Contractors who look after solar arrays wash them by hand from ladders and walkways, which is slow and dangerous. They need a battery-powered robot that drives over framed solar panels, washes them and carries its own water, with no hose or power lead. One person runs it. At the end of a row it must turn round on wet, sloping glass without sliding downhill, and it must find the array's edge by itself. The user changes the worn brush on the roof without tools.

The buyer is a specialist maker of cleaning machines that sells through dealers, who repair with ordinary hand tools and already stock one charger. It has its own sheet-metal and turning shop, but doesn't weld and can't pay for press tools at this volume. An emergency stop on the robot must work even if one power contact has welded shut.

| Item | Target or limit |
|---|---|
| Volume | 1,000 a year |
| Factory cost | 2,000 euros, for a list price near 6,500 |
| Size | 800 x 800 mm in plan, 300 mm high |
| Mass without water | 28 kg at most |
| Water | 8 L, enough for 200 m² |
| Washed width | at least 600 mm |
| Travel speed | at least 8 m/min |
| Slope | 20 degrees, wet |
| Between panels | gaps of 40 mm, steps of 12 mm up or down |
| Run time | 5 h on one charge |
| Supply | 25.2 V, 350 W at most; charger 29.4 V, 5 A |
| Lifting | 360 N on any one handle |
| Sealing | IP55 |

**Design reasoning**

I work all loads at the limit: 28 kg plus 8 kg of water, so 36 x 9.81 = 353 N. On 20 degrees, 121 N of that pulls downhill.

**Driving and turning on wet glass**

Four wheels would be cheaper than tracks. But each would stand on a short line of glass with 88 N, and a wheel of 114 mm drops 3.6 mm into every 40 mm gap. Two tracks with 300 mm between wheel centres bridge the gap and spread the weight, so I take tracks, with three pairs of load wheels in each.

The belt is a bought T10 timing belt, 50 mm wide, with a rubber tread cured on its back. Only the tread needs a mould. The drive wheel has 32 teeth, a pitch radius of 50.9 mm. Climbing takes 60 N a track, or 3.1 N m; the gear motor is rated at 10. At 28 rpm it gives 0.15 m/s, or 9 m/min. At the 14 N m peak the key presses on the wheel's hub with 2.3 kN over 30 mm², 78 MPa, which 6061-T6 carries. A sealed bearing on a stub axle supports the wheel's outer side, so the gearbox shaft isn't a cantilever. A power-off brake holds the robot when the supply fails.

Turning by skidding alone won't do. A track that slides sideways has little grip left against the slope. Suction all the time would hold it, but a cup that slides over frames and gaps loses its vacuum. So I lower one suction cup midway between the tracks and turn about it. With 40 kPa under a 120 mm lip it pulls 452 N, and a friction coefficient of 0.27 then holds the 121 N. The tracks run against each other: at a friction of 0.8 the scrub is 0.8 x 353 x 0.3 / 4 = 21 N m, which is 52 N a track over the 408 mm between them, or 2.6 N m at each motor.

The cup seats on rubber cleats, so the vacuum's pull stays between cup and glass and doesn't load lift or tracks. The lift then needs only a small worm gear motor: 1 N m on a 20 mm arm gives 50 N at mid-stroke and 34 N at the ends. A second motor of the same type lifts the scraper, so dealers stock one spare.

**A head that follows the next panel**

The 600 mm width asks for a roller across the whole front. A 666 mm roller with its belt drive inside one end of the hood makes the robot 725 mm wide. It turns at 300 rpm. With the scraper raised the bristles carry about 30 N, and at a friction of 0.5 that takes 0.7 N m of the 1.1 available.

A hinged head is simple, but wrong here. Hinged at the body's front, the roller sits 102 mm out and the scraper 27 mm. When the roller rises 12 mm, the scraper would rise only 3. So the head slides straight up and down, 15 mm each way, on two rails with small ball bearings. Two index plungers limit the float; pulled, they free the whole head without tools.

A motor for the float would cost money and need control. Two springs carry 31 of the head's estimated 60 N instead. The stronger one, 23 N, stands on the brush motor's side. The price is their rate, 1.9 N/mm together: 12 mm up, the glass carries about 52 N, which asks 1.2 N m of the roller's drive, above its rating but within its 2.2 N m peak. 12 mm down it carries only about 6.

The rubber scraper follows the roller on two trailing arms. One rod lifts it; lowered, the rod runs on and leaves two springs to press the blade. The roller's idle end turns on a sprung pin. Pushed in 3.3 mm, the pin slides down a keyhole in the end plate and the roller comes out.

**Water, battery and stop**

The 300 mm height leaves little room for a tank on top of the machinery. It stands in a well between the tracks, with a sump in front, and lifts out by its own handle. Six nozzles of 0.035 L/min use 0.21 L/min, so 8 L lasts 38 minutes. At 9 m/min and a row pitch of 600 mm that is 206 m². Larger jets would miss the 200. Holes this fine clog, so a 0.1 mm filter sits ahead of them, and its bowl unscrews from below.

The dealers' charger fixes seven cells in series. Eight in parallel give 25.2 V x 25.6 Ah = 645 Wh. I budget 105 W: 35 for the tracks, 30 for the roller, 10 for the pump, 30 for computer, sensors and lamp. That is about 6 h.

Two relays in series feed the motors, each opened by its own contact of the stop button, so one welded contact can't keep them running. Ultrasonic sensors look down ahead of the roller, outside the tracks, and between them at the rear.

**What the shop can make**

Without welding or press tools, the frame is laser-cut 5052 sheet, folded and screwed into clinch nuts. One 3 mm hat section makes floor, walls and the flanges that carry the covers. One track plate, symmetrical about the axle line, serves all four places. Channels, rails and beam are sawn from extrusions; axles and housings are turned.

The outer shell is moulded in ASA, 2.5 to 3.5 mm thick and drafted; whether its moulds pay at 1,000 a year is still open. The hood is long enough for shrinkage to matter, so one hole places it and its other seven screws sit in slots of 6.5 mm. The status lens and pads are cut from sheet and need no mould.

The bay under the cover may get wet. Motors and pumps are therefore sealed units, the board has a gasketed box, and the tank well drains through the floor. Cables run round the well. One 35-pole plug and one water coupling join the head.

**Assembly and service**

Chassis, handles and rear end come first. Each track unit is then built outward from the wall, with both wheels already inside the belt, because the guide rib can't pass over the teeth. Front end, suction unit, pumps, battery dock and well follow, then skirts and cover. The head is built aside and slides down its channels. With the head lifted off, a key from the front sets track tension.

**Check against the brief**

- Size: met, 713 x 725 mm in 800 x 800 and 260 mm to the cap in 300.
- Mass: my estimate is 25.4 kg; to be weighed.
- Water: the tank holds close to 8 L at the brim with nothing to spare; to be measured. The 206 m² depends on it, and the user refills about every 38 minutes. Across a 20-degree slope about 0.5 L stays below the outlet, which leaves 193 m²: missed there until the tank grows or the nozzles use less.
- Width and speed: met, 666 mm for 600 and 9 m/min for 8.
- Slope: torque is met, 3.1 N m of 10. Grip is to be tested: with 302 N on the tracks and 15 N of brush drag they need a friction of 0.45 on wet glass, or 0.52 with the head 12 mm up. In a turn the cup alone must reach its 0.27. The cup must also stand wholly on glass, never across a frame. If the robot slips, 36 kg could slide off the roof onto someone, so the frame carries an eye for a safety line to an anchor above the array. The eye is folded from 3 mm sheet, screwed to the rear member and led out through the bumper, 50 mm above the glass; sealant closes its slot. At the tail, one eye serves both headings. With its screws 66 mm apart, 353 N straight back bends the rear member to 179 MPa on average, where the cable's 12 mm hole narrows it, against a yield near 195. That leaves out the notch at the hole and the pull's low place, so a thicker member or a backing plate has to be worked out. A slack line would jerk harder, and one that pulls sideways bears on the bumper's corners, so eye and line are to be tested before release. The safeguard is still missed: how the line stays taut along every row, and clear in a turn, has to be worked out, and the model that follows has neither line nor anchor.
- Gaps and steps: the float covers 12 mm both ways. The tracks bridge the gap. Washing at the bottom of a step, where the brush is nearly unloaded, and climbing a wet step are to be tested. The lowered blade takes 14 N, more than the 6 N left down there, and would lift the bristles off, so the controller must keep it raised; that strip isn't wiped, and the buyer has yet to be asked about it.
- Run time: to be tested.
- Power: tracks and brush at peak, with pumps, valve, lamp and logic, draw 13.1 A, or 330 W. A lift adds 25 W and would break the limit, so the controller must not run a lift at that moment. Met at 25.2 V only with that rule; the peak on a freshly charged pack, at 29.4 V, is to be tested. There 13.1 A would be 385 W, so the controller must also slow the brush to keep the total within 11.9 A.
- Charger: met, seven cells in series at 4.2 V make 29.4 V, and the charge socket takes 5 A.
- Handle: 360 N at 51 mm from the chassis wall bends the deck to 83 MPa over the handle's length, against a yield near 195. The plastic grip is to be tested.
- IP55, edge finding and emergency stop: to be tested.
- Brush change: it needs no tool, but a fingertip has only about 12 mm between the pin and the hood; to be tested. If that is too tight, the hood's end must move out.
- One person, hand tools: carrying 25 kg onto a roof alone is to be tried, and so is changing the pressed bearings without a press.
- Cost: not costed; parts, moulds and labour must be summed against the 2,000 euros before release. The bought belt, the sprung head, the single type of lift motor and the common track plate serve it.

design.py (build123d, millimetres) builds the pieces and their assembly, and ends with product, the parts list, where each made piece names the folder of its shop programs. Its other words: bodies: what moves as one, the first standing still; joins: how the copies of a body hold; joints: a tree, each at 0 in the pose drawn; stops: copies that meet at the end of a range; loops: pins that close a linkage; couples: gears, screws, belts and cables; followers: pushed along until they touch; rolls: how it runs on the floor; springs: their two ends; cables: drawn only; order: each copy with the way it comes from, and how far; show: about six seconds of the product at work; along: threaded on before the wire is fixed; pushed: stays until it is moved on; limbs: a latch, tab or flap that bends as part of its piece; yearly: how many are made in a year; spec: the ratings, loads, sizes and flows of such a product; drives: what moves each axis; tools: tool points with their payload. Part 1 of 5:

FILE: design.py
"""Solar panel cleaning robot: two tracks, a turning cup, a floating brush head and an 8 L tank."""

import math
from functools import cache
from typing import NamedTuple

from build123d import *

# x runs forward to the brush, y to the robot's left, z up from the glass. An outline is a list of corners (u, v, radius).

UP, DOWN, FORE, AFT, LEFT, RIGHT = (0, 0, 1), (0, 0, -1), (1, 0, 0), (-1, 0, 0), (0, 1, 0), (0, -1, 0)
SIDES = (1, -1)  # left, right

# Mouldings
WALL = 3
DRAFT, CORE_DRAFT = 1, 0.55
SEAM = 0.6
BOSS_D, BOSS_PILOT = 8.4, 3.4  # for 4.2 screws
DECK_Z = 134  # top of the chassis flanges
RIM_Z = DECK_Z + WALL  # where the top cover meets the skirts

# Top cover: left halves of its level lines, each with its height at x = 0
COVER_TILT = 1
COVER_LEVELS = [
    (122, [(138.5, 129, 0), (141.5, 263, 24), (-40, 271, 1500), (-323, 250, 84)]),
    (146, [(138, 129, 0), (141, 262, 24), (-40, 270, 1500), (-322, 249, 84)]),
    (148.5, [(137.8, 129, 0), (139, 259, 23), (-40, 267, 1500), (-319, 246, 82)]),
    (170, [(137.4, 129, 0), (129, 202, 20), (-40, 207, 1500), (-285, 195, 48)]),
    (180, [(119, 129, 0), (114, 166, 14), (-40, 169, 1500), (-268, 163, 20)]),
]
COVER_TOP = COVER_LEVELS[-1][0]
COVER_REAR_RIM = 131
COVER_SCREWS = [(-185, 245), (-125, 245), (57, 245)]
BRACE_END, BRACE_GAP = -150, 0.5  # a wall under the strip between tank and hatch; loaded, it stands on the well's flange
LENS_X, LENS_L, LENS_W, LENS_T = 104, 140, 17, 2
HATCH_FRONT, HATCH_REAR, HATCH_HALF, HATCH_SILL = -197, -317.5, 147, 140.5
HATCH_AXIS, HATCH_OPEN = (HATCH_FRONT - 7.5, 170.7), 118  # open, it leans on the cover's edge
HATCH_GAP, HATCH_LEDGE, HATCH_LUG, HATCH_PIN = 2, 5, 4, 3
LABEL_X, LABEL_L, LABEL_W = -236, 143, 44
FINGER_X, FINGER_HALF, FINGER_FLOOR, FINGER_WALL = -273, 47, 165, 2.5
TAB_X, TAB_HALF, TAB_TOP = -288, 19, 174.8
TONGUE = [(-300.45, 154), (-300.25, 138.3), (-299.3, 138), (-299.3, 136.3), (-300.25, 134.3), (-300.25, 134.1), (-298.25, 132.3), (-297.85, 132.3), (-297.65, 154)]  # the hatch's catch, which overlaps its keeper by 0.8
KEEPER = [(-308.3, 134.5), (-300.3, 134.5), (-299.45, 136.3), (-300.6, 138.5), (-305.3, 138.5), (-305.4, 145.5), (-308.5, 145.5)]
TONGUE_HALF, KEEPER_HALF, TONGUE_BEND = 4, 7, 4

# Handles and pods
HANDLE_X, HANDLE_Y = -31, 222
BASE_L, BASE_IN, BASE_OUT, BASE_TOP = 144, 192, 267, 149
GRIP_L, GRIP_W, GRIP_TOP, GRIP_BAR, GRIP_LEG = 132, 23, 184, 11, 12
GRIP_SCREWS = [(x, y) for x in (-55.8, 55.8) for y in (-6.4, 6.4)]
GRIP_CORES = [[(0, 53, 62, 2), (23, 53.3, 60.5, 1.7), (31.5, 53.4, 57, 1.6)], [(0, 59.3, 63, 8.6), (24, 59.6, 61, 7.8)]]  # z, from x, to x, half width
POD_X, POD_WALL, POD_LEAN = 83, 2.5, 25
POD_FOOT = (258.5, 148.5)  # y and z of the face's lower edge
POD_ROWS = [(186, 15, 166), (200, 23, 179), (222, 27.5, 188), (252, 29, 194), (290, 29, 199)]  # y, half width, top
POD_SEAM = [(30.5, 280, 0), (30.5, 212, 40), (21, 188, 14)]  # round its foot: x from its middle, y, radius
POD_LENS, POD_LENS_D, POD_WINDOW, POD_WINDOW_SIZE = 37, 7, 13, (22, 13)

# Skirts: height, then front x, shoulder y, shoulder's rear x, flank y
SKIRT_LEVELS = [(10, 145.5, 333, 63, 280), (92, 144, 329, 68, 278.5), (125, 143, 307, 60, 277.5), (140, 139, 270, 52, 266)]
SKIRT_BLENDS = (15, 6)  # to each side of the two inner levels
SKIRT_TAIL = [(150, -294), (236, -293), (249, -289), (285, -262)]  # y, and the x of the fender's rear
SKIRT_ARC, SKIRT_IN, SKIRT_STRIP = 68, 173, 228
SKIRT_HEM = [(-330, 29), (-235, 29), (20, 36), (170, 39)]
SKIRT_SCREWS = [(-155, 238), (100, 238)]

# Rear bumper: x, then the y and z limits of each section
BUMPER_X = -304
BUMPER_BODY = [(-300, -150, 150, 26, 128), (-324, -149, 149, 27, 127)]
BUMPER_HORN = [(-300, 92, 177, 23.5, 130), (-327, 114, 174, 24.5, 127.5), (-356, 140, 163, 32, 114)]
BUMPER_LEDGE = [(-300, -112, 112, 56, 129.5), (-326, -104, 104, 70, 129), (-351, -92, 92, 97, 128.5), (-364, -76, 76, 116, 128.25)]
BUMPER_SCREWS = [(y, z) for side in (-1, 1) for y, z in ((side * 70, 42), (side * 124, 108))]
LEDGE_SEAM = [(-300, 96, 0), (-328, 96, 6), (-352, 83, 8), (-358, 68, 8)]  # the left half of the line round the buttons' field
LEDGE_COVE = [(-323.8, -113, 113, 56, 126.5), (-326, -106.2, 106.2, 67, 126.3), (-332, -100.8, 100.8, 76.8, 125.8)]  # blends into the rear face
HORN_COVE = [(-323.8, 99.5, 146, 27.5, 124.5), (-326.3, 110.3, 146, 28, 124), (-333, 119.7, 146, 29.5, 122)]
PAD_Y, PAD_Z, PAD_L, PAD_W, PAD_T = 151.5, 73, 74, 13, 4
BUTTON_X, POWER_Y, STOP_Y, SELECTOR_Y = -339, -54, 3, (44, 77)
BUTTON_HOLES = [(STOP_Y, 16.2), *[(y, 19.2) for y in (POWER_Y, *SELECTOR_Y)]]

# Brush hood: y, then rear x, front x at the lip, the front shoulder (x, z) and the rear shoulder's z
HOOD_ROWS = [(0, 164, 341, 312, 158, 160.5), (120, 164, 338, 309, 157, 160), (240, 164, 331, 302, 153, 159), (340, 164, 318, 292, 144, 156)]
HOOD_END = (363, 174, 292, 274, 131, 149)
HOOD_WALL, HOOD_LIP, HOOD_LIP_Z = 3.5, 8, 42
HOOD_HEM = [(150, 32), (190, 26), (222, 21), (246, 21), (292, 31), (370, 27)]
PLATEAU_X, PLATEAU_HALF, PLATEAU_Z = 161, 154, 161.5
HOOD_RECESS = [(-82, 82, 284, 60), (112, 308, 277, 58), (-308, -112, 277, 58)]  # from y, to y, upper edge's x, lower edge's z
HOOD_RECESS_DEPTH = 1.8
HOOD_SCREWS_Y, NOSE_SCREWS_X, NOSE_SCREWS_Y = (-300, -180, 180, 300), 310, (-250, -140, 140, 250)  # one row on the beam, one behind the nose
HOOD_SLOT = 6.5  # the beam's left hole places the hood clear of the pulleys; the other screws lie in slots this long, which take up its shrinkage
NECK_X, NECK_HALF, NECK_TOP = 139.2, 129, 172
NECK_OUTLINE = [(243, 0, 400), (231, 120, 34), (NECK_X, NECK_HALF, 2)]
NECK_RECESS = [(213, 0, 300), (207, 76, 16), (125, 81, 0)]  # it runs out at the rear edge
NECK_OPENING, NECK_CATCH_X, NECK_CATCH_W, NECK_CATCH_Z = (200, 116), 176, 14, 148

# Tank
TANK_REAR, TANK_FRONT, TANK_HALF, TANK_R, TANK_WALL = -184, 68, 149, 28, 2
TANK_SUMP_Z, TANK_STEP_X, TANK_STEP_Z = 47, -52, 95.5
TANK_RIM_Z, TANK_DISH_Z, TANK_CROWN_Z = 184, 190.5, 199
TANK_HANDLE, TANK_EDGE = [(-174, 180, 0), (30, 180, 0), (30, 234, 0), (-136, 234, 12)], 4.5
TANK_EYE = [(-143, 193, 5), (-6, 193, 5), (-17, 217, 10), (-128, 217, 10)]
FILLER_X, FILLER_D, FILLER_Z = 28, 41, (240, 256)
FILLER_PITCH, FILLER_TURNS, FILLER_RIDGE, FILLER_START = 4, 2, 1.7, 245  # jerrycan neck DIN 45
OUTLET_X, OUTLET_Z, OUTLET_D, OUTLET_FLANGE, OUTLET_SPIGOT = 36, TANK_SUMP_Z + 4, 16, 22, 8  # the valve lies in a rebate, clear of the ground
TANK_LEG_X, TANK_LEG_L, TANK_LEG_W = -159, 18, 40  # the tank stands on its sump and this leg
CAP_D, CAP_H, CAP_WALL, CAP_FLUTES, CAP_LINER = 56, 21, 3, 12, 1.5
CAP_Z = FILLER_Z[1] + 0.8 * CAP_LINER + CAP_WALL - CAP_H  # the liner is squeezed by a fifth

# All sizes from here on lie under the covers
# Sheet and chassis
T, BEND = 3.04, 4
THIN, THIN_BEND = 1.9, 2
THICK = 6.35
FLOOR_Z = 20
FLOOR_TOP = FLOOR_Z + T
CHASSIS_REAR, CHASSIS_FRONT, CHASSIS_HALF = BUMPER_X, 137, 171
DECK_REAR, DECK_FRONT, DECK_HALF = -210, 130, 256
MEMBER_FLANGE, MEMBER_TOP = 35, 133
REAR_SCREWS = [(x, z) for x in (-288, -276) for z in (52, 115)]
FRONT_SCREWS = [(119, 100), (119, 117)]
SILL_SCREWS = [(120, y) for y in (-135, 135)]
EYE_Z, EYE_FOOT, EYE_X, EYE_D = 52, 31, -340, 14  # takes a safety line at the tail
EYE_PLAN = [(-303, 40, 0), (-326, 40, 4), (-353, 14, 8)]  # its left half
EYE_SCREWS = [(y, 37) for y in (-33, 33)]  # wide apart, to spare the rear member
GROMMET_HOLE, SIDE_GROMMET, REAR_GROMMET = 12, (100, 114), (0, 66)
CLEAR = {3: 3.4, 4: 4.5, 5: 5.5, 6: 6.6}
CLINCH = {4: (5.4, 7.9, 2)}  # self-clinching nuts: hole, body, height
NUT_HOLE, STUD_HOLE = CLINCH[4][0], 3
PITCH = {3: 0.5, 4: 0.7, 5: 0.8, 6: 1, 12: 1.75}
EASE = 0.5  # lead-in chamfer of turned pieces
TIGHT = 0.01  # interference of bearing seats and keys

# Tracks: T10 belt, 92 teeth on two wheels of 32
TRACK_PITCH, TRACK_TEETH, WHEEL_TEETH, TRACK_W = 10, 92, 32, 50
WHEELBASE = (TRACK_TEETH - WHEEL_TEETH) * TRACK_PITCH / 2
WHEEL_X, AXLE_Z = -228, 57
IDLER_X = WHEEL_X + WHEELBASE
TRACK_LAND, TRACK_TIP, TRACK_BACK, TRACK_RIB, TRACK_RIB_W = 50, 47.5, 52, 44.5, 7  # the belt's radii round a wheel, and the guide rib's width
TREAD_FLOOR = 54  # between the tread's bars
WHEEL_R, WHEEL_ROOT, WHEEL_RIM, WHEEL_HUB, WHEEL_CORE, WHEEL_SPOKES, WHEEL_GROOVE = 49.9, 47.1, 39, 20, 11, 5, (87, 8)
AXLE_D, AXLE_L, SPIGOT_D, SPIGOT_L = 12, 60, 8, 2.8
PLATE_IN = CHASSIS_HALF + T
PLATE_OUT = PLATE_IN + AXLE_L
TRACK_Y = PLATE_IN + AXLE_L / 2
PLATE_HALF, PLATE_REAR, TAB_FRONT, TAB_W, TENSION_Y = 37, WHEEL_X - 30, 97, 28, 13 + T
LOAD_D, LOAD_W = 56, 20
LOAD_Z = AXLE_Z - TRACK_TIP + LOAD_D / 2
LOAD_X = [WHEEL_X + WHEELBASE / 2 + k * 65 for k in (-1, 0, 1)]
AXLE_SPOTS = [(x, LOAD_Z) for x in LOAD_X] + [(x, 2 * AXLE_Z - LOAD_Z) for x in LOAD_X[::2]]
MOTOR_PILOT, MOTOR_PCD, KEY_W, KEY_L, KEYWAY = 25, 35, 4, 20, AXLE_D / 2 + 1.8
B6001, B6801, B6901, B608, B624 = (12, 28, 8, 17.1), (12, 21, 5, 14.9), (12, 24, 6, 15.8), (8, 22, 7, 12.5), (4, 13, 5, 6.9)  # bore, outside, width, inner ring
DRIVE_WHEEL_BORE = [(12, 0, 38), (22, 38, 42), (B6001[1] - TIGHT, 42, TRACK_W)]
IDLER_BORE = [(B6001[1] - TIGHT, 0, 8), (22, 8, 42), DRIVE_WHEEL_BORE[-1]]
AXLE_STEPS = [(SPIGOT_D - 0.03, -SPIGOT_L, 0), (AXLE_D - 0.05, 0, AXLE_L), (SPIGOT_D - 0.03, AXLE_L, AXLE_L + SPIGOT_L)]  # the spigots line the two plates up
IDLER_AXLE_STEPS = [(AXLE_D, 0, AXLE_L + 2 * TENSION_Y + 12)]
STUB_STEPS = [(MOTOR_PILOT - 0.4, -3, 0), (44, 0, 4), (16, 4, 5), (12, 5, 14)]  # it floats in its plate and is screwed last, where the wheel's bearing puts it
TENSION_NOTCH = 5  # half the notches through which a key reaches the tension screws from the front

# Edge sensors
SENSOR_REACH, SENSOR_LEG, SENSOR_W, SENSOR_PITCH = 55, 14, 26, 12
SENSOR_FRONT, SENSOR_REAR = (77, AXLE_Z + 29), (-282, 52)  # x and z of a bracket's screws

# Suction unit
CUP_X, CUP_Z, CUP_D, CUP_T = WHEEL_X + WHEELBASE / 2, 18, 120, 3
CLEATS, CLEAT_W, CLEAT_Z, CLEAT_R = 12, 4, 22, (15, 46)  # the cup seats on these, so that its vacuum loads neither the lift nor the tracks
CUP_REACH = 5  # it can follow the glass this far below the tracks
CUP_STROKE = CLEAT_Z + CUP_REACH
CUP_OPENING, CUP_FLANGE, CUP_PCD, CUP_ROOF, GUIDE_Z, GUIDE_TOP, GUIDE_D = 128, 156, 145, 41, 31, 89, 38
CUP_RIBS, RIB_T, GUSSET_R, GUSSET_TOP = 12, 2.2, 29, 70
DISC_Z, QUILL_Z, QUILL_D, QUILL_L, QUILL_PORT, QUILL_PIN, NIPPLE_SEAT = 34, 35.5, 32, 50.5, 37.5, 44.5, 15
DISC_STEPS, DISC_BORE = [(24, -10, -7), (100, -7, GUIDE_Z - DISC_Z), (24, GUIDE_Z - DISC_Z, 0)], [(12, -10, -2.5), (12.3, -2.5, 0)]  # M12, and the O-ring's seat
DISC_LEAD = (0.2, 0.6)  # the O-ring's way in is steep, and leaves the stem's collar a shoulder of 45 mm2
STEM_KEY = (6, 6)  # hexagon socket, which holds the stem while the cup is unscrewed
STEM_SPACER, QUILL_GROOVE, QUILL_DRILL, STEM_BORE = 8, (25.2, 1.8, 3.1), (9, 38), 4  # the groove is DIN 472's for a bore of 24
STEM_SEAT, STEM_STACK = QUILL_Z + QUILL_GROOVE[2] - DISC_Z, 2 * B6901[2] + STEM_SPACER
STEM_STEPS = [(12, -10, 0), (14.8, 0, STEM_SEAT), (12, STEM_SEAT, 27.5), (9.95, 27.5, 34.5)]  # the collar passes the lugs of the squeezed bore circlip
STEM_GROOVES = [(9, -2.5, 0), (11.5, STEM_SEAT + STEM_STACK, STEM_SEAT + STEM_STACK + 1.1), (7.6, 30.5, 32.5)]  # thread relief with its O-ring, circlip, rotary O-ring
QUILL_STEPS = [(QUILL_D - 0.1, 0, QUILL_L)]
QUILL_BORE = [(B6901[1], 0, QUILL_GROOVE[2] + STEM_STACK), (20, QUILL_GROOVE[2] + STEM_STACK, 26.5), (10, 26.5, 33.5)]

# Lift drive, used for the cup and for the scraper: the motor's face is z = 0, and its crank points along x at half stroke
LIFT_HEIGHT, LIFT_PIN = 20, 4
PIN_SEAT = LIFT_PIN - 0.03  # reamed under, for a press fit
LIFT_SCREWS = [(x, y) for x in (-25, 8) for y in (-9, 9)]
LIFT_FEET = [(24, -11), (24, -24)]  # x and z
CRANK_T, CRANK_Z, CRANK_HUB = 4.76, 7, 9
CUP_ARM, CUP_PIN_Z = 20, 4
CUP_ANGLE = math.degrees(math.atan(CUP_STROKE / 2 / CUP_ARM))
CRANK_WINDOW = (17.5, 27, -LIFT_PIN / 2, LIFT_PIN / 2 + CUP_REACH * math.cos(math.radians(CUP_ANGLE)))  # it pushes the cup onto flat glass, and leaves it free to sink further
CUP_LIFT = Plane((CUP_X - 34, -CUP_ARM, QUILL_Z + QUILL_PIN - CUP_STROKE / 2), LEFT, FORE).location

# Tank well, battery and electronics
WELL_WALL, WELL_FLANGE = 2.5, 190
WELL_SCREWS = [(-160, 183), (60, 183)]
WELL_DRAINS, DRAIN_BORE, DRAIN_D, WELL_COLLAR = [(20, 45), (TANK_LEG_X - 4, 11)], 8, 12, 3  # rain and spill run out through the chassis floor; a collar keeps them from the socket
BATTERY_X, BATTERY_Z, BATTERY_W, BATTERY_L, BATTERY_H, BATTERY_WALL = -252.5, 83, 79, 282, 71, 2.2
BATTERY_PLAY, BATTERY_LEAD, BATTERY_RIBS_Y, BATTERY_RIB_TOP = 0.2, 1.5, (-50, 40), 46  # the ribs guide it on the rear member, and bar the wrong way round
BATTERY_PLUG, PLUG_BLADES, PLUG_PINS, PLUG_STUDS, PLINTH = (-19, 132.5), (-6.5, 0, 6.5), 12.5, 20, 2  # from the battery's middle
CELL_D, CELL_PITCH, CELL_L, CELL_ROWS, CELL_COLUMNS = 18.5, 19, 65, 4, 14  # the largest 18650
LID_T, BAIL_HALF, BAIL_BAR, BAIL_CLEAR, BAIL_LUG = 2.5, 58, 9, 27, 6
BAIL_Z, BAIL_SWING = LID_T + 5.5, 180  # it folds flat to both sides
TRAY_REAR, TRAY_FRONT, TRAY_SIDE, TRAY_DRAINS_Y = 27, 54, 46, (-90, 0, 90)
TRAY_SCREWS = [(y, 100) for y in (-80, -15, 80)]
TRAY_FACE = BATTERY_X + BATTERY_W / 2 + THIN  # the outside of its front flange, which holds the latch and the leg
LATCH_T, LATCH_W, LATCH_Z, LATCH_ROOT, LATCH_TOP, LATCH_BEND = 0.76, 34, 90, 104, 165, 3  # a thumb pushes the leaf's top forward with 10 N
LATCH_STUDS = [(y, 97) for y in (-10, 10)]
BARB_Z, BARB_RAMP, BARB_REACH, BARBS_Y = 66, 9, 3.7, (-6, -2, 2, 6)  # on the pack's front wall, in the latch's window
LEG_W, LEG_TOE = 44, -189
LEG_SCREWS = [(-196.5, y) for y in (-13, 13)]
VENT_AT, VENT_D, VENT_BOSS, VENT_Z = (19, 100), 20, 30, 6  # on the pack's lid
BOX_Z, BOX_L, BOX_W, BOX_H, BOX_WALL, BOX_GASKET, BOX_STOP = 82, 186, 100, 33, 2.5, 3, 2  # stops let the lid squeeze the foam by a third
BOX_SCREWS = [(u * (BOX_L / 2 - 6), v * (BOX_W / 2 - 6)) for u in (-1, 1) for v in (-1, 1)]
BOARD_L, BOARD_W, BOARD_T, BOARD_Z = 164, 90, 1.6, 8
BOARD_SCREWS = [(u * 77, v * 40) for u in (-1, 1) for v in (-1, 1)]
BOARD_INSERT, BOX_PILOT, BOX_VENT_AT = (4, 5), 2.4, (0, -25)  # all of the box's screws end in blind holes
BOX_NOTCH, BOX_HEADER_D = 35, 27  # half the notch in each end, and the depth of the board's sealed header that is bedded in it
HEADER_Y, HEADER_Z, HEADER_STUD, HEADER_WINDOW = 40, 119, 38, (56, 12)  # beside the scraper's lift, so that the plug can be drawn
HEAD_GLANDS, GLAND_Z, GLAND_H = (-22, -11, 0, 11, 22), 23, 14  # on top of the head's right-angle plug
COVER_PLUG_X, COVER_PLUG_Y, COVER_PLUG_Z = 116, 30, 8  # on top of the box, where a hand reaches it through the tank's opening
COUPLING_Y, COUPLING_Z = -100, 124
FILTER_D = 20
SADDLES_X, SADDLE_Z, CLIP_AT, CLIP_Z = (-95, 30), 95, (190, 125), 3.5
UNIT_FEET = {"water pump": ((-135, -142), 104), "vacuum pump": ((-135, -106), 84), "valve": ((-178, -45), 34), "water trap": ((-178, 45), 34), "computer": ((-132, 122), 122), "tank socket": ((OUTLET_X, 0), 42), "water filter": ((83, COUPLING_Y), 38)}  # middle, and the pitch of two screws along x

# Head mount: each rail runs on two ball bearings. Its side play lets the head roll 2 degrees, so that one end can climb a step
FLOAT, RAIL_Y = 15, 132
CHANNEL_Z, CHANNEL_TOP, CHANNEL_HALF, CHANNEL_D, CHANNEL_SLOT, CHANNEL_MOUTH, CHANNEL_BOSS = 32, 135, 23.3, 19, 14.3, 5.5, 18.8
RUN_X = CHANNEL_D / 2
RUN_BACK, RUN_LIP = RUN_X - B624[1] / 2 - 0.15, RUN_X + B624[1] / 2 + 0.15
CHANNEL_SIDE = [(0, CHANNEL_HALF), (CHANNEL_D, CHANNEL_HALF), (CHANNEL_D, CHANNEL_MOUTH), (RUN_LIP, CHANNEL_MOUTH), (RUN_LIP, CHANNEL_SLOT), (RUN_BACK, CHANNEL_SLOT)]
CHANNEL_SECTION = [(x, -y) for x, y in CHANNEL_SIDE] + CHANNEL_SIDE[::-1]
CHANNEL_SCREWS = [(side * CHANNEL_BOSS, z) for side in SIDES for z in (68, 95)]
BOLT_Z, BOLT_PIN, BOLT_THREAD, BOLT_TRAVEL, BOLT_Y, BOLT_LEVER = 116, 5, 17, 7, 31.5, 30  # index plunger M10x1
BEAM_X, BEAM_Z, BEAM_W, BEAM_WALL, BEAM_PORT, HEAD_HALF = 184, 94.7, 25.4, 3, 8.5, 336
BEAM_TOP, BEAM_BOTTOM = BEAM_Z + BEAM_W / 2, BEAM_Z - BEAM_W / 2
RAIL_Z, RAIL_TOP, RAIL_D, RAIL_STEP, RAIL_NOSE = 49, 142, BEAM_X - BEAM_W / 2 - CHASSIS_FRONT, (19, 85), 2.5
RAIL_BACK, RAIL_FACE, RAIL_WEB, RAIL_LUG, RAIL_FOOT = 5, 14, 4, 12.7, (21, 6.5)
RAIL_SIDE = [(RAIL_BACK, RAIL_LUG), (RAIL_FACE, RAIL_LUG), (RAIL_FACE, RAIL_WEB), (RAIL_FOOT[0], RAIL_WEB), RAIL_FOOT, (RAIL_D, RAIL_FOOT[1])]
RAIL_SECTION = [(x, -y) for x, y in RAIL_SIDE] + RAIL_SIDE[::-1]
RAIL_SCREWS_Z, RUNNERS_Z = (BEAM_Z - 5, BEAM_Z + 5), (57, 114)
# Two springs carry 30 of the head's 60 N, the left one the brush motor. The blade takes 14 N and the bristles the rest, 2 deep (5 with the scraper raised)
FLOAT_SPRING = dict(wire=1.1, outer=8, active_coils=27, free_length=71, fitted_length=55)
LIGHT_FLOAT_SPRING = FLOAT_SPRING | dict(wire=0.8, outer=7.4, active_coils=26)
FLOAT_SPRING_Y, POST_SET, POST_KEY = 10.2, 3, (2.5, 3)  # a key from below screws each spring's post this far up or down, to set the brush's depth; a locking patch holds it
POST_STEPS = [(5, -THICK - POST_SET, POST_SET), (7.6, POST_SET, POST_SET + 2), (4.9, POST_SET + 2, 38)]  # from the seat's top
POST_RELIEF, FLOAT_SPRING_Z = (3.8, POST_SET - 1.5, POST_SET), CHANNEL_Z + POST_STEPS[1][2]

# Roller and its drive: HTD 3M belt, 75 teeth, on pulleys of 20 and 28
ROLLER_X, ROLLER_D, ROLLER_L, ROLLER_CORE, ROLLER_BORE, ROLLER_ROWS, ROLLER_TWIST = 239, 94, 666, 46, 36, 10, 108
ROLLER_Z = ROLLER_D / 2
BELT_PITCH, BELT_TEETH, BELT_W, BELT_SPAN, BELT_LEAN = 3, 75, 9, 76.4, 10.5
PULLEY_TEETH, PULLEY_BORES, PULLEY_L, PULLEY_Y, PULLEY_FLAT = (20, 28), (8, 12), 13, HEAD_HALF + T + 3, 1  # each D bore sits on a flat this deep
BRUSH_MOTOR = (ROLLER_X - BELT_SPAN * math.sin(math.radians(BELT_LEAN)), ROLLER_Z + BELT_SPAN * math.cos(math.radians(BELT_LEAN)))
BRUSH_PCD, BRUSH_MOTOR_L, HOUSING_PCD = 35, 108.5, 42
HOUSING_STEPS = [(30, -17, 0), (50, 0, 3)]
HOUSING_BORE = [(B6801[1] - TIGHT, -17, -12), (18, -12, -2), (B6801[1] - TIGHT, -2, 3)]
SHAFT_STEPS = [(18, -23, -21), (14.8, -21, -20), (B6801[0] + TIGHT, -20, 0), (PULLEY_BORES[1] - 0.03, 0, PULLEY_L)]  # from the pulley's inner face
SHAFT_FACE = SHAFT_STEPS[0][1]
BALL_D, BALL_Z, BALL_LEAD, SHAFT_NECK, SHAFT_TIP = 11.94, SHAFT_FACE - 16, 30, 9.2, SHAFT_FACE - 21.5  # a ball deep in the plug centres the roller however far it slides, and lets it swing down 5 degrees
SHAFT_PIN, SHAFT_PIN_L = SHAFT_FACE - 7, 24
PLUG_L, PLUG_NOTCH, PLUG_PIN, PLUG_PIN_L, IDLE_PLUG_L = 35, (5.6, 11), 7, 45, 50
DRIVE_PLUG_Y = PULLEY_Y + SHAFT_FACE - PLUG_L
DRIVE_PLUG_BORE = [(12, 0, PLUG_L)]
IDLE_PLUG_BORE = [(B608[1] - TIGHT, 0, B608[2]), (18, B608[2], 22), (B608[1] - TIGHT, 22, 22 + B608[2]), (24.5, 22 + B608[2], IDLE_PLUG_L)]
RELEASE_TRAVEL, RELEASE_FACE = 7, IDLE_PLUG_L + HEAD_HALF - ROLLER_L / 2  # pushed in 3.3, the pin's nose slides down the keyhole in its end plate; the rest is for a long or warm roller
RELEASE_STOP, RELEASE_FLANGE = IDLE_PLUG_BORE[2][2] + RELEASE_TRAVEL, RELEASE_FACE - 1.5
RELEASE_STEPS = [(B608[0] - 0.03, -5.5, RELEASE_STOP), (9, RELEASE_STOP, RELEASE_FLANGE), (15, RELEASE_FLANGE, RELEASE_FACE), (12, RELEASE_FACE, RELEASE_FACE + 3.3), (8, RELEASE_FACE + 3.3, RELEASE_FACE + 10)]
RELEASE_GROOVE = (6, -3.3, -2.5)  # DIN 6799; the pin can follow a short roller 2.5 further out
RELEASE_SPRING = dict(wire=1.1, outer=11.6, active_coils=8, free_length=37, fitted_length=RELEASE_FLANGE - IDLE_PLUG_BORE[2][2])  # 20 N hold the roller on its shaft, and take up its growth

# Scraper, which stands raised. It trails on two arms and hangs on its rod; lowered, the rod runs 7 further, and the springs press the blade on the glass with 14 N
SCRAPER_HALF, SCRAPER_TOP, SCRAPER_LEDGE, BLADE_X, BLADE_Z = HEAD_HALF + T + 1.2, 61, 4, 164, 20
BLADE_HEAD, BLADE_PLAY = 41.4, 0.5  # the blade slides in loose, hangs by its head, and is kept by the two arms
BLADE_SLOT = [(BLADE_X + side * u, z) for side in (-1, 1) for u, z in ((1.8, 38), (1.8, BLADE_HEAD), (3.4, BLADE_HEAD), (3.4, BLADE_HEAD + 4.8))[::-side]]
HOLDER_SECTION = [(BLADE_X - 5, 38), *BLADE_SLOT, (BLADE_X + 5, 38), (BLADE_X + 5, SCRAPER_TOP - SCRAPER_LEDGE), (188, SCRAPER_TOP - SCRAPER_LEDGE), (188, SCRAPER_TOP), (BLADE_X - 5, SCRAPER_TOP)]
BLADE_SECTION = [(BLADE_X + u, z) for u, z in ((-6.4, BLADE_Z + 0.3), (-5.6, BLADE_Z), (1.5, 31), (1.5, BLADE_HEAD), (3, BLADE_HEAD), (3, BLADE_HEAD + 4), (-3, BLADE_HEAD + 4), (-3, BLADE_HEAD), (-1.5, BLADE_HEAD), (-1.5, 31.5))]
ARM_PIVOT, ARM_SCREWS_Z, ARM_SWING, ARM_SLEEVE, ARM_BORE = (280, 45), (49.5, 57.5), 13, 4, 10
ARM_OUTLINE = [(288, 37, 7), (288, 72, 10), (268, 96, 14), (218, 96, 14), (178, 62, 8), (159, 62, 3), (159, 39, 3), (171, 39, 5), (224, 84, 10), (262, 84, 8), (272, 70, 8), (272, 37, 7)]  # it arches over the roller's bearing
ROD_X, ROD_Z, ROD_D, ROD_STROKE, ROD_ARM, SCRAPER_SPRING_Y = 180, SCRAPER_TOP - SCRAPER_LEDGE, 8, 24, 23, 235
ROD_ANGLE = math.degrees(math.asin(ROD_STROKE / 2 / ROD_ARM))
SCRAPER_LIFT = Plane((ROD_X + ROD_ARM - 2, -25, BEAM_TOP + LIFT_HEIGHT), AFT, LEFT).location
ROD_PIN, ROD_NECK = BEAM_TOP + LIFT_HEIGHT + ROD_STROKE / 2 - ROD_Z, BEAM_TOP + 1 + ROD_STROKE - ROD_Z
LIFT_ROD_STEPS, ROD_GROOVE = [(ROD_D - 0.05, 0, ROD_NECK), (15, ROD_NECK, ROD_PIN + 5)], (6, ROD_PIN - 2.075, ROD_PIN + 2.075)
SCRAPER_SPRING = dict(wire=0.9, outer=12, active_coils=21, free_length=90, fitted_length=BEAM_TOP - BEAM_WALL - SCRAPER_TOP)
END_PLATE = [(170.2, SCRAPER_TOP, 2), (192, SCRAPER_TOP, 3), (192, 29, 6), (222, 22, 20), (256, 22, 20), (304, 36, 4), (304, 72, 8), (262, 143, 30), (190, 143, 16), (170.2, 112, 8)]

# Spray rail, and the guard that keeps the roller's splash from the motors
SPRAY_X, SPRAY_W, SPRAY_Z, SPRAY_TOP, SPRAY_BORE_Z, SPRAY_BORE = 296, 12, 39, 68, 53, 5
SPRAY_SCREW_Z, STRIP_SCREW_Z, ROW_SCREWS_Y = 62.5, 44, (-300, -150, 0, 150, 300)
NOZZLES, NOZZLE_NUT = 6, 3  # each is turned until its fan lies across the head, and locked
NOZZLES_Y = [(k + 0.5) * ROLLER_L / NOZZLES - ROLLER_L / 2 for k in range(NOZZLES)]
GUARD_T, GUARD_REAR, GUARD_KNEE, GUARD_TOP, GUARD_FOOT, GUARD_SLOPES = 1.21, 188, 199, 98.5, 287, (45, 55)
GUARD_NOSE = [(319, 222, 10), (316, 262, 10), (303, HEAD_HALF - 0.5, 2)]
GUARD_SCREWS_X, GUARD_FACE = BEAM_X + BEAM_PORT, SPRAY_TOP + GUARD_T
HUNG_X, HUNG = 313, [("Head lamp", 0, 45), ("Front sensor", 204, 12), ("Front sensor", -204, 12)]  # under the guard's nose: y, and half the pitch of the screws


def both(half):
    """A whole outline from its left half, which is listed from front to rear."""
    return half + [(x, -y, r) for x, y, r in reversed(half) if y]


def oblong(u0, u1, v0, v1, r=0):
    return [(u0, v0, r), (u1, v0, r), (u1, v1, r), (u0, v1, r)]


def corners(points):
    """Each corner of an outline: its place, its radius, and the directions in and out."""
    spots = [Vector(p[0], p[1]) for p in points]
    for k, p in enumerate(points):
        yield spots[k], p[2] if len(p) > 2 else 0, (spots[k] - spots[k - 1]).normalized(), (spots[(k + 1) % len(spots)] - spots[k]).normalized()


def inset(points, by):
    """An anticlockwise outline, moved inward."""
    moved = []
    for p, r, a, b in corners(points):
        q = p + Vector(-a.Y - b.Y, a.X + b.X) * (by / (1 + a.dot(b)))
        moved.append((q.X, q.Y, r and max(r - math.copysign(1, a.cross(b).Z) * by, 0.5)))
    return moved


def outline(points):
    """The closed wire through the corners, rounded by their radii."""
    bends = []
    for p, r, a, b in corners(points):
        half = math.acos(max(-1, min(1, a.dot(b)))) / 2
        reach = r * math.tan(half)
        bends.append((p - a * reach, p + (b - a).normalized() * (r / math.cos(half) - r), p + b * reach) if r else (p, p, p))
    edges = []
    for (start, middle, end), following in zip(bends, bends[1:] + bends[:1]):
        if start != end:
            edges.append(Edge.make_three_point_arc(start, middle, end))
        edges.append(Edge.make_line(end, following[0]))
    return Wire(edges)


def level(z):
    return Plane.XY.offset(z)


def across(y):
    """Outlines on this plane are (x, z)."""
    return Plane.XZ.offset(-y)


def along(x):
    """Outlines on this plane are (y, z)."""
    return Plane.YZ.offset(x)


def lofted(*sections, ruled=True):
    """A solid through sections, each a plane and an outline."""
    return Solid.make_loft([outline(points).moved(plane.location) for plane, points in sections], ruled)


def blended(levels, reaches):
    """A solid through outlines (z, corners). At each inner one its sides turn through a curve, which reaches this far up and down."""

    def mix(a, b, share):
        return a[0] + (b[0] - a[0]) * share, [tuple(u + (v - u) * share for u, v in zip(p, q)) for p, q in zip(a[1], b[1])]

    runs = [[levels[0]]]
    for below, at, above, reach in zip(levels, levels[1:], levels[2:], reaches):
        start, end = (mix(at, other, reach / abs(other[0] - at[0])) for other in (below, above))
        runs[-1].append(start)
        runs += [[start, mix(mix(start, end, 0.5), at, 0.5), end], [end]]
    runs[-1].append(levels[-1])
    lower, *upper = [lofted(*[(level(z), points) for z, points in run], ruled=len(run) == 2) for run in runs]
    return lower.fuse(*upper)


def prism(points, start, end, draft=0):
    """An outline drawn from one plane to a parallel one; with draft it narrows on the way."""
    way = end.origin - start.origin
    if draft:
        return lofted((start, points), (end, inset(points, way.length * math.tan(math.radians(draft)))))
    return Solid.extrude(Face(start * outline(points)), way)


def block(x0, x1, y0, y1, z0, z1):
    return Solid.make_box(x1 - x0, y1 - y0, z1 - z0, Plane(origin=(x0, y0, z0)))


def rod(d, start, way, length, draft=0):
    """A round rod; with draft it thickens along its way."""
    plane = Plane(origin=start, z_dir=way)
    return Solid.make_cone(d / 2, d / 2 + length * math.tan(math.radians(draft)), length, plane) if draft else Solid.make_cylinder(d / 2, length, plane)


def cored(d, mouth, way, depth):
    """A moulded hole, d at its mouth, with the least draft."""
    return Solid.make_cone(d / 2, d / 2 - depth * math.tan(math.radians(CORE_DRAFT)), depth, Plane(origin=mouth, z_dir=way))


def turned(profile):
    """The solid of a half section (radius, z) about z."""
    return Solid.revolve(Face(Plane.XZ * outline(profile)), 360, Axis.Z)


def aim(at, way, x=None):
    """The place of a piece whose own z points this way."""
    x = x or ((1, 0, 0) if abs(way[0]) < 0.5 else (0, 1, 0))
    return Plane(origin=at, x_dir=x, z_dir=way).location


def about(x, side):
    """The right-hand copy of a symmetric piece is the left one, turned round."""
    return Pos(x, 0) * Rot(0, 0, 90 - 90 * side) * Pos(-x, 0)


def strip(path, t=T, r=BEND):
    """The section of a bent sheet: one face follows the path, and the thickness lies to its left."""
    near, far = [], []
    for k, (p, _, a, b) in enumerate(corners(path)):
        a, b = (b, b) if k == 0 else (a, a) if k == len(path) - 1 else (a, b)
        q, turn = p + Vector(-a.Y - b.Y, a.X + b.X) * (t / (1 + a.dot(b))), round(a.cross(b).Z)
        near.append((p.X, p.Y, turn and r + t * (turn > 0)))
        far.append((q.X, q.Y, turn and r + t * (turn < 0)))
    return near + far[::-1]


def contour(steps, inside=False, square=None):
    """The line (radius, z) along steps (d, from, to), with a lead-in chamfer on each edge that stands out, but for one that stays square."""
    sign, line = -1 if inside else 1, []
    for k, (d, z0, z1) in enumerate(steps):
        for z, other, way in ((z0, k - 1, 1), (z1, k + 1, -1)):
            rise = sign * (d - steps[other][0]) / 2 if 0 <= other < len(steps) else 9
            line += [(d / 2 - sign * EASE, z), (d / 2, z + way * EASE)][::way] if rise > 2 * EASE and z1 - z0 > 2 * EASE and z != square else [(d / 2, z)]
    return line


def about_axis(line):
    """The solid inside a line (radius, z)."""
    return turned([(0, line[0][1]), *line, (0, line[-1][1])])


def stepped(steps, inside=False):
    return about_axis(contour(steps, inside))


def ring(bore, d, z0, z1):
    return turned(oblong(bore / 2, d / 2, z0, z1))


def polar(d, count, start=0):
    return [(d / 2 * math.cos(a), d / 2 * math.sin(a)) for a in (math.radians(start + k * 360 / count) for k in range(count))]


class Hole(NamedTuple):
    """A drilled hole. kind: "plain", "flat" (bottom), "reamed", "thread" (through) or "blind" (a thread to this depth)."""

    d: float
    at: tuple
    way: tuple
    depth: float
    kind: str = "plain"
    pitch: float = 0

    def solid(self):
        r, core = self.d / 2, (self.d - (self.pitch or PITCH.get(self.d, 0))) / 2
        deep = self.depth + 6 * (r - core)
        section = [(r, self.depth), (core, self.depth), (core, deep), (0, deep + 0.6 * core)] if self.kind == "blind" else [(r, self.depth), (0, self.depth)]
        return aim(self.at, self.way) * turned([(0, 0), (r, 0), *section])


def drilled(holes):
    return [hole.solid() for hole in holes]


def belt_point(s, h, r1, r2, span):
    """The point that lies s along a belt's pitch line, clockwise from the top of its first wheel, and h outside it."""
    a = math.asin((r1 - r2) / span)
    run = span * math.cos(a)
    if s < run:
        return (r1 + h) * math.sin(a) + s * math.cos(a), (r1 + h) * math.cos(a) - s * math.sin(a)
    s -= run
    if s < r2 * (math.pi - 2 * a):
        t = math.pi / 2 - a - s / r2
        return span + (r2 + h) * math.cos(t), (r2 + h) * math.sin(t)
    s -= r2 * (math.pi - 2 * a)
    if s < run:
        return span + (r2 + h) * math.sin(a) - s * math.cos(a), -(r2 + h) * math.cos(a) - s * math.sin(a)
    t = a - math.pi / 2 - (s - run) / r1
    return (r1 + h) * math.cos(t), (r1 + h) * math.sin(t)


def toothed(count, tooth):
    """The outline of a wheel with a groove after each half pitch; tooth lists (share of the pitch, radius)."""
    return [(r * math.cos(a), r * math.sin(a)) for k in range(count) for u, r in tooth for a in [(k + 0.5 + u) * 2 * math.pi / count]]


# Top cover, hatch and their fittings
def cover_level(z):
    return Plane(origin=(0, 0, z), x_dir=(1, 0, math.tan(math.radians(COVER_TILT))), z_dir=(-math.tan(math.radians(COVER_TILT)), 0, 1))


@cache
def cover_form(wall=0):
    """The faceted dome of the top cover, or the room this far under its skin."""
    sections = [(cover_level(z - 0.65 * wall), inset(both(half), wall)) for z, half in COVER_LEVELS[:-1]]
    return lofted(*sections, (cover_level(COVER_TOP - wall), inset(both(COVER_LEVELS[-1][1]), wall / 4)))


def handle_bay(side, wall=0):
    half = BASE_L / 2 + SEAM + wall
    rows = [(110, -0.6), (BASE_TOP, 0), (190, 12)]
    return lofted(*[(level(z), oblong(HANDLE_X - half - g, HANDLE_X + half + g, *sorted((side * (BASE_IN - SEAM - wall - g), side * 330)), 12 + wall + g)) for z, g in rows])


def hatch_plan(grow=0):
    return inset(oblong(HATCH_REAR, HATCH_FRONT, -HATCH_HALF, HATCH_HALF, 3), -grow)


def tank_plan(grow=0):
    nose = TANK_HALF * math.tan(math.radians(DRAFT))
    return inset(both([(TANK_FRONT, 0, 600), (TANK_FRONT - nose, TANK_HALF, TANK_R), (TANK_REAR + nose, TANK_HALF, TANK_R), (TANK_REAR, 0, 600)]), -grow)


def lens_plan(grow=0):
    return inset(oblong(LENS_X - LENS_W / 2, LENS_X + LENS_W / 2, -LENS_L / 2, LENS_L / 2, LENS_W / 2 - 0.5), -grow)


def pod_seam(side):
    """It runs up the cover's rim, and round the pod's foot."""
    line = [(POD_X + end * u, y, r) for end in (-1, 1) for u, y, r in POD_SEAM[::-end]]
    outer, inner = (prism(inset(line, way * 0.1), level(120), level(190), way * CORE_DRAFT) for way in (-1, 1))
    return about(POD_X, side) * (outer - inner - block(0, 200, POD_SEAM[0][1] - 5, 300, 100, 200)) - cover_form(SEAM)


@cache
def cover_skin():
    with BuildPart() as skin:
        add(cover_form())
        add([handle_bay(side) for side in SIDES], mode=Mode.SUBTRACT)
        add(prism(hatch_plan(SEAM), level(130), level(190), -DRAFT / 2) - cover_form(WALL + 0.03), mode=Mode.SUBTRACT)  # the hatch's seat
        add(prism(lens_plan(0.1), cover_level(COVER_TOP - 1.5), cover_level(190)), mode=Mode.SUBTRACT)
        add([pod_seam(side) for side in SIDES], mode=Mode.SUBTRACT)
    return skin.part


def hinge_lug(y0, y1):
    x, z = HATCH_AXIS
    return prism(oblong(x - HATCH_LUG, x + HATCH_LUG, y0, y1, 1), level(z - HATCH_LUG), level(z + 5), -DRAFT)


def tapered(section, half, start, end):
    """An outline (x, z) drawn to both sides, with draft from one height toward another."""
    return prism(section, across(-2 * half), across(2 * half)) & prism(oblong(-330, -280, -half, half), level(start), level(end), DRAFT * 0.6)


def tongue_way():
    """The room over the keeper, through which the tongue swings."""
    return tapered([*KEEPER[4:1:-1], (KEEPER[2][0] + 0.6, 190), (KEEPER[4][0] - 0.75, 190)], KEEPER_HALF + 1, 190, 130)


def top_cover_blank():
    ledge = prism(oblong(HATCH_REAR - 20, HATCH_AXIS[0] - 16, -HATCH_HALF - 4, HATCH_HALF + 4, 3), level(110), level(190), -DRAFT) - cover_form(2 * WALL)
    bosses = [rod(BOSS_D, (x, side * y, RIM_Z), UP, 30, DRAFT / 2) for x, y in COVER_SCREWS for side in SIDES]
    lugs = [hinge_lug(*sorted((side * (HATCH_HALF + 1.5), side * (HATCH_HALF + 6)))) for side in SIDES]
    low = level(RIM_Z + BRACE_GAP)
    brace = prism(tank_plan(4.7), low, level(180), -CORE_DRAFT) & prism(oblong(TANK_REAR - 20, BRACE_END, -170, 170), low, level(180), -DRAFT)
    with BuildPart() as room:
        add(cover_form(WALL))
        add([handle_bay(side, WALL) for side in SIDES], mode=Mode.SUBTRACT)
        add(ledge, mode=Mode.SUBTRACT)
        add([*bosses, *lugs, brace], mode=Mode.SUBTRACT)
    with BuildPart() as cover:
        add(cover_skin())
        add(room.part, mode=Mode.SUBTRACT)
        add(prism([(-340, 100), (160, 100), (160, RIM_Z), (-235, RIM_Z), (-290, COVER_REAR_RIM), (-340, COVER_REAR_RIM)], across(-300), across(300)), mode=Mode.SUBTRACT)
        add(prism(tank_plan(2.5), level(130), level(190), CORE_DRAFT), mode=Mode.SUBTRACT)
        add(prism(oblong(HATCH_REAR + 14, HATCH_FRONT - 5, -HATCH_HALF + HATCH_LEDGE, HATCH_HALF - HATCH_LEDGE, 3), level(135), level(190), DRAFT / 2), mode=Mode.SUBTRACT)
        add(prism(oblong(HATCH_AXIS[0] - 18, HATCH_FRONT + HATCH_GAP, -HATCH_HALF - 1.1, HATCH_HALF + 1.1, 2), level(168), level(190)), mode=Mode.SUBTRACT)  # where the hatch's front edge dips in
        add(tapered(KEEPER, KEEPER_HALF, 146, 134))
        add(tongue_way(), mode=Mode.SUBTRACT)
        add(prism(lens_plan(-3), level(170), level(190)), mode=Mode.SUBTRACT)
        add([prism(oblong(POD_X - 17, POD_X + 17, *sorted((side * 214, side * 250)), 6), level(140), level(190), DRAFT) for side in SIDES], mode=Mode.SUBTRACT)  # room for the cameras
        add([cored(BOSS_PILOT, (x, side * y, RIM_Z), UP, 14.5 + x * 0.022) for x, y in COVER_SCREWS for side in SIDES], mode=Mode.SUBTRACT)
    return cover.part


COVER_PIN_HOLES = [Hole(HATCH_PIN, (HATCH_AXIS[0], side * (HATCH_HALF + 1), HATCH_AXIS[1]), (0, side, 0), 6) for side in SIDES]


def make_top_cover():
    with BuildPart() as cover:
        add(top_cover_blank())
        add(drilled(COVER_PIN_HOLES), mode=Mode.SUBTRACT)
    return cover.part


def finger_well(wall=0):
    """Its floor is closed, and drains aft."""
    return prism(oblong(-325, FINGER_X + wall, -FINGER_HALF - wall, FINGER_HALF + wall, 3 + wall), cover_level(FINGER_FLOOR - wall), cover_level(195), -8)


def finger_room(rear=TAB_X - 2.5):
    """Under the tab; it widens aft."""
    floor, roof = cover_level(FINGER_FLOOR), Plane(origin=(FINGER_X, 0, TAB_TOP - FINGER_WALL), x_dir=(1, 0, -0.02), z_dir=(0.02, 0, 1))
    return block(rear, FINGER_X - 1, -TAB_HALF - 5, TAB_HALF + 5, 150, 190).split(floor, Keep.TOP).split(roof, Keep.BOTTOM)


def hatch_tab(grow=0):
    return inset([(TAB_X, -TAB_HALF + 3, 3), (FINGER_X + 5, -TAB_HALF - 3, 0), (FINGER_X + 5, TAB_HALF + 3, 0), (TAB_X, TAB_HALF - 3, 3)], -grow)


@cache
def hatch_skin():
    with BuildPart() as skin:
        add(cover_form())
        add(finger_well(), mode=Mode.SUBTRACT)
        add(prism(hatch_tab(1), level(150), level(TAB_TOP), 2))
        add(prism(hatch_plan(), level(130), level(190), DRAFT / 2), mode=Mode.INTERSECT)
        add(prism(oblong(LABEL_X - LABEL_W / 2, LABEL_X + LABEL_W / 2, -LABEL_L / 2, LABEL_L / 2, 3), cover_level(COVER_TOP - 0.6), cover_level(190)), mode=Mode.SUBTRACT)
    return skin.part


def hatch_blank():
    lugs = [hinge_lug(*sorted((side * (HATCH_HALF - 5.5), side * (HATCH_HALF - 1)))) for side in SIDES]
    with BuildPart() as hatch:
        add(hatch_skin())
        add(cover_form(WALL).cut(finger_well(FINGER_WALL), *lugs), mode=Mode.SUBTRACT)
        add(finger_room(), mode=Mode.SUBTRACT)
        split(bisect_by=level(HATCH_SILL), keep=Keep.TOP)
        add(tapered(TONGUE, TONGUE_HALF, 155, 132))
    return hatch.part

HATCH_PIN_HOLES = [Hole(HATCH_PIN + 0.3, (HATCH_AXIS[0], side * HATCH_HALF, HATCH_AXIS[1]), (0, -side, 0), 7) for side in SIDES]


def make_hatch():
    with BuildPart() as hatch:
        add(hatch_blank())
        add(drilled(HATCH_PIN_HOLES), mode=Mode.SUBTRACT)
    return hatch.part


def make_status_lens():
    with BuildPart() as lens:
        with BuildSketch():
            add(Face(outline(lens_plan())))
        extrude(amount=LENS_T)
    return lens.part


POD_FACE = Plane(origin=(POD_X, *POD_FOOT), x_dir=AFT, z_dir=(0, math.cos(math.radians(POD_LEAN)), -math.sin(math.radians(POD_LEAN))))


@cache
def pod_form(wall=0):
    arches = [(across(y + wall * (y == POD_ROWS[0][0])), inset([(POD_X - w, 130, 0), (POD_X + w, 130, 0), (POD_X + w - 5, top, w - 5.5), (POD_X - w + 5, top, w - 5.5)], wall)) for y, w, top in POD_ROWS]
    return lofted(*arches, ruled=False)


def make_left_pod():
    """The right pod is its mirror image, because the cover under it slopes."""
    with BuildPart() as pod:
        add(pod_form())
        add(pod_form(POD_WALL), mode=Mode.SUBTRACT)
        split(bisect_by=POD_FACE, keep=Keep.BOTTOM)
        add(cover_form(), mode=Mode.SUBTRACT)
        split(bisect_by=level(POD_FOOT[1] + 3), keep=Keep.TOP)
    return pod.part


def make_right_pod():
    with BuildPart() as pod:
        add(mirror(make_left_pod(), Plane.XZ, mode=Mode.PRIVATE))
    return pod.part


def lens_cone():
    return Pos(0, POD_LENS) * about_axis([(POD_LENS_D / 2, POD_WALL - 1), (POD_LENS_D / 2 + 1.5, POD_WALL)])


def make_pod_face():
    seat = POD_FACE.offset(-POD_WALL - 0.5)
    mouth = seat.to_local_coords(pod_form(POD_WALL + 0.1).intersect(seat * Face.make_rect(200, 200)).faces()[0])
    with BuildPart() as face:
        extrude(mouth, POD_WALL, dir=UP)
        split(bisect_by=across(2.5), keep=Keep.BOTTOM)
        with BuildSketch():
            with Locations((0, POD_LENS)):
                Circle(POD_LENS_D / 2)
            with Locations((0, POD_WINDOW)):
                RectangleRounded(*POD_WINDOW_SIZE, 1.5)
        extrude(amount=POD_WALL, mode=Mode.SUBTRACT)
        add(lens_cone(), mode=Mode.SUBTRACT)
    return face.part


@cache
def handle_base_skin(wall=0):
    half, inner, outer = BASE_L / 2, BASE_IN - HANDLE_Y, BASE_OUT - HANDLE_Y
    plan = inset([(-half, inner, 12), (half, inner, 12), (half, outer, 1.5), (-half, outer, 1.5)], wall + 0.3)
    top = BASE_TOP - DECK_Z - wall
    return lofted((level(0), plan), (level(top - 1.5), inset(plan, 0.25)), (level(top), inset(plan, 1.75 - wall / 3)))


def make_handle_base():
    top = BASE_TOP - DECK_Z
    with BuildPart() as base:
        add(handle_base_skin())
        add(handle_base_skin(WALL), mode=Mode.SUBTRACT)
        add([rod(BOSS_D, (x, y, 0), UP, top - 1, DRAFT) for x, y in GRIP_SCREWS])
        add([cored(4.8, (x, y, 0), UP, top) for x, y in GRIP_SCREWS], mode=Mode.SUBTRACT)
    return base.part


@cache
def grip_skin():
    half, high = GRIP_L / 2, GRIP_TOP - BASE_TOP
    with BuildPart() as skin:
        add(prism([(-half, 0, 0), (half, 0, 0), (half - 4, high, 10), (-half + 4, high, 10)], across(-20), across(20)))
        add(prism([(-GRIP_W / 2, 0), (GRIP_W / 2, 0), (GRIP_W / 2 - 1.2, high + 2), (-GRIP_W / 2 + 1.2, high + 2)], along(-half - 1), along(half + 1)), mode=Mode.INTERSECT)
        fillet([e for e in skin.edges() if e.center().Z > 1 and abs(e.center().Y) > 5], 3)
    return skin.part


def make_handle_grip():
    inner, high = GRIP_L / 2 - GRIP_LEG - 2.5, GRIP_TOP - BASE_TOP
    with BuildPart() as grip:
        add(grip_skin())
        add(prism([(-inner, -1, 0), (inner, -1, 0), (inner - 2, high - GRIP_BAR, 5), (-inner + 2, high - GRIP_BAR, 5)], across(-20), across(20)), mode=Mode.SUBTRACT)
        add([prism(oblong(x, x + 23, -7, 7, 2), level(12), level(high - 3.2), DRAFT) for x in (-50.3, -24.4, 1.4, 27.3)], mode=Mode.SUBTRACT)  # cored from below
        add([cored(BOSS_PILOT, (x, y, 0), UP, high - 4.5) for x, y in GRIP_SCREWS], mode=Mode.SUBTRACT)
        add([lofted(*[(level(z), oblong(*sorted((end * x0, end * x1)), -y, y, 0.5)) for z, x0, x1, y in core]) for core in GRIP_CORES for end in SIDES], mode=Mode.SUBTRACT)
    return grip.part


# Lower shell
@cache
def skirt_form(wall=0):
    plans = []
    for z, front, wide, rear, flank in SKIRT_LEVELS:
        plan = [(front, 160, 0), (front, wide, 12), (rear, wide, 9), (21, flank, 45), (-190, flank - 2, 400), (-330, flank - 36, 0), (-330, 160, 0)]
        plans.append((z - wall * (0.55 if z > 100 else 0.25), inset(plan, wall)))
    flanks = [(across(y), inset([(x, -10, 0), (200, -10, 0), (200, RIM_Z, 0), (x + 2.5, RIM_Z, SKIRT_ARC)], wall)) for y, x in SKIRT_TAIL + [(360, -200)]]
    cheek = prism(oblong(BUMPER_X - wall * 5 + 0.5, -215, 160, SKIRT_IN + 4.7 - wall), level(5), level(COVER_REAR_RIM - 1 + wall * 3), DRAFT * 0.6)  # between fender and bumper
    return (blended(plans, SKIRT_BLENDS) & lofted(*flanks)) + cheek


def make_left_skirt():
    with BuildPart() as skirt:
        add(skirt_form())
        add(skirt_form(WALL), mode=Mode.SUBTRACT)
        add(prism([(x, z) for x, z in reversed(SKIRT_HEM)] + [(-330, 0), (170, 0)], across(100), across(400)), mode=Mode.SUBTRACT)
        add(prism([(-330, 100), (170, 100), (170, SKIRT_STRIP + 1), (-213, SKIRT_STRIP + 1), (-213, SKIRT_IN + 1.2), (-330, SKIRT_IN + 1.2)], level(0), level(145), DRAFT * 0.6), mode=Mode.SUBTRACT)
        add(prism(oblong(HANDLE_X - BASE_L / 2 - SEAM, HANDLE_X + BASE_L / 2 + SEAM, 200, BASE_OUT + SEAM, 1), level(DECK_Z - 6), level(145), DRAFT), mode=Mode.SUBTRACT)
        add([rod(4.8, (x, y, DECK_Z - 1), UP, 5) for x, y in SKIRT_SCREWS + COVER_SCREWS], mode=Mode.SUBTRACT)
        add(prism(oblong(130, 160, PLATE_OUT + TENSION_Y - TENSION_NOTCH - 0.5, PLATE_OUT + TENSION_Y + TENSION_NOTCH + 0.5), level(30), level(AXLE_Z + TENSION_NOTCH), DRAFT), mode=Mode.SUBTRACT)  # for the key
    return skirt.part


def make_right_skirt():
    with BuildPart() as skirt:
        add(mirror(make_left_skirt(), Plane.XZ, mode=Mode.PRIVATE))
    return skirt.part


@cache
def bumper_form(wall=0):
    def lump(rows, r, side=1, ruled=True):
        grown = [(x + wall * (1 if x == rows[-1][0] else 0.4 if x < rows[0][0] else 0), *sorted((side * y0, side * y1)), z0, z1) for x, y0, y1, z0, z1 in rows]
        return lofted(*[(along(x), inset(oblong(*limits, r), wall)) for x, *limits in grown], ruled=ruled)

    coves = [] if wall else [lump(LEDGE_COVE, 6, ruled=False), *[lump(HORN_COVE, 8, side, ruled=False) for side in SIDES]]
    return lump(BUMPER_BODY, 5).fuse(lump(BUMPER_LEDGE, 5), *[lump(BUMPER_HORN, 7, side) for side in SIDES], *coves)


def button_seat(y):
    """The place of a button on the ledge, which has the mould's draft."""
    (x0, *_, z0), (x1, *_, z1) = BUMPER_LEDGE[1:3]
    slope = (z0 - z1) / (x0 - x1)
    return aim((BUTTON_X, y, z0 + (BUTTON_X - x0) * slope), (-slope, 0, 1), (1, 0, slope))


def button_pins():
    return [rod(d, (BUTTON_X, y, BUMPER_LEDGE[0][-1] - 6), UP, 20) for y, d in BUTTON_HOLES]


def ledge_seam(top=1):
    """The groove round the buttons' field, up to this height over the ledge."""
    ledge, line = Plane(button_seat(0)), [(x - BUTTON_X, y, r) for x, y, r in both(LEDGE_SEAM)]
    outer, inner = (prism(inset(line, way * SEAM * 0.7), ledge.offset(-SEAM), ledge.offset(top), way * 2 * DRAFT) for way in (-1, 1))
    return (outer - inner) & block(-400, BUMPER_X + 1, -150, 150, 100, 200)


@cache
def bumper_skin():
    return bumper_form() - ledge_seam()


def make_bumper():
    with BuildPart() as bumper:
        add(bumper_skin())
        add(bumper_form(WALL).cut(*[rod(BOSS_D, (BUMPER_X, y, z), AFT, 40, CORE_DRAFT) - cored(BOSS_PILOT, (BUMPER_X, y, z), AFT, 40) for y, z in BUMPER_SCREWS]), mode=Mode.SUBTRACT)
        split(bisect_by=along(BUMPER_X), keep=Keep.BOTTOM)
        add(button_pins(), mode=Mode.SUBTRACT)
        half = EYE_PLAN[0][1] + 1.2
        add(prism(oblong(-half, half, EYE_Z - T - 1.2, EYE_Z + 1.2, 1.5), along(BUMPER_X - 25), along(BUMPER_X - 12), DRAFT), mode=Mode.SUBTRACT)  # for the line's eye; sealant closes it
    return bumper.part


def make_rear_pad():
    with BuildPart() as pad:
        with BuildSketch():
            RectangleRounded(PAD_W, PAD_L, 6)
        extrude(amount=PAD_T)
    return pad.part


# Hood and neck cover
def hood_section(rear, front, x, z, crest, lip, wall):
    return inset([(rear, 5, 0), (front + lip + 1, 5, 0), (front + lip, HOOD_LIP_Z - 1.5 * lip / HOOD_LIP, 0), (front, HOOD_LIP_Z + 2, 0), (x, z, 72), (rear + 3, crest, 33)], wall)


@cache
def hood_form(wall=0):
    rows = [(-y, *rest) for y, *rest in HOOD_ROWS[:0:-1]] + HOOD_ROWS
    sections = [(across(y), hood_section(*rest, HOOD_LIP, wall)) for y, *rest in rows]
    ends = []
    for side, last in ((-1, sections[0]), (1, sections[-1])):
        face = Plane(origin=(0, side * (HOOD_END[0] - wall), 0), x_dir=FORE, z_dir=(0, -1, -side * math.tan(math.radians(1.5))))
        ends.append(lofted(last, (face, hood_section(*HOOD_END[1:], HOOD_LIP, wall * 0.7))))
    return lofted(*sections, ruled=False).fuse(*ends)
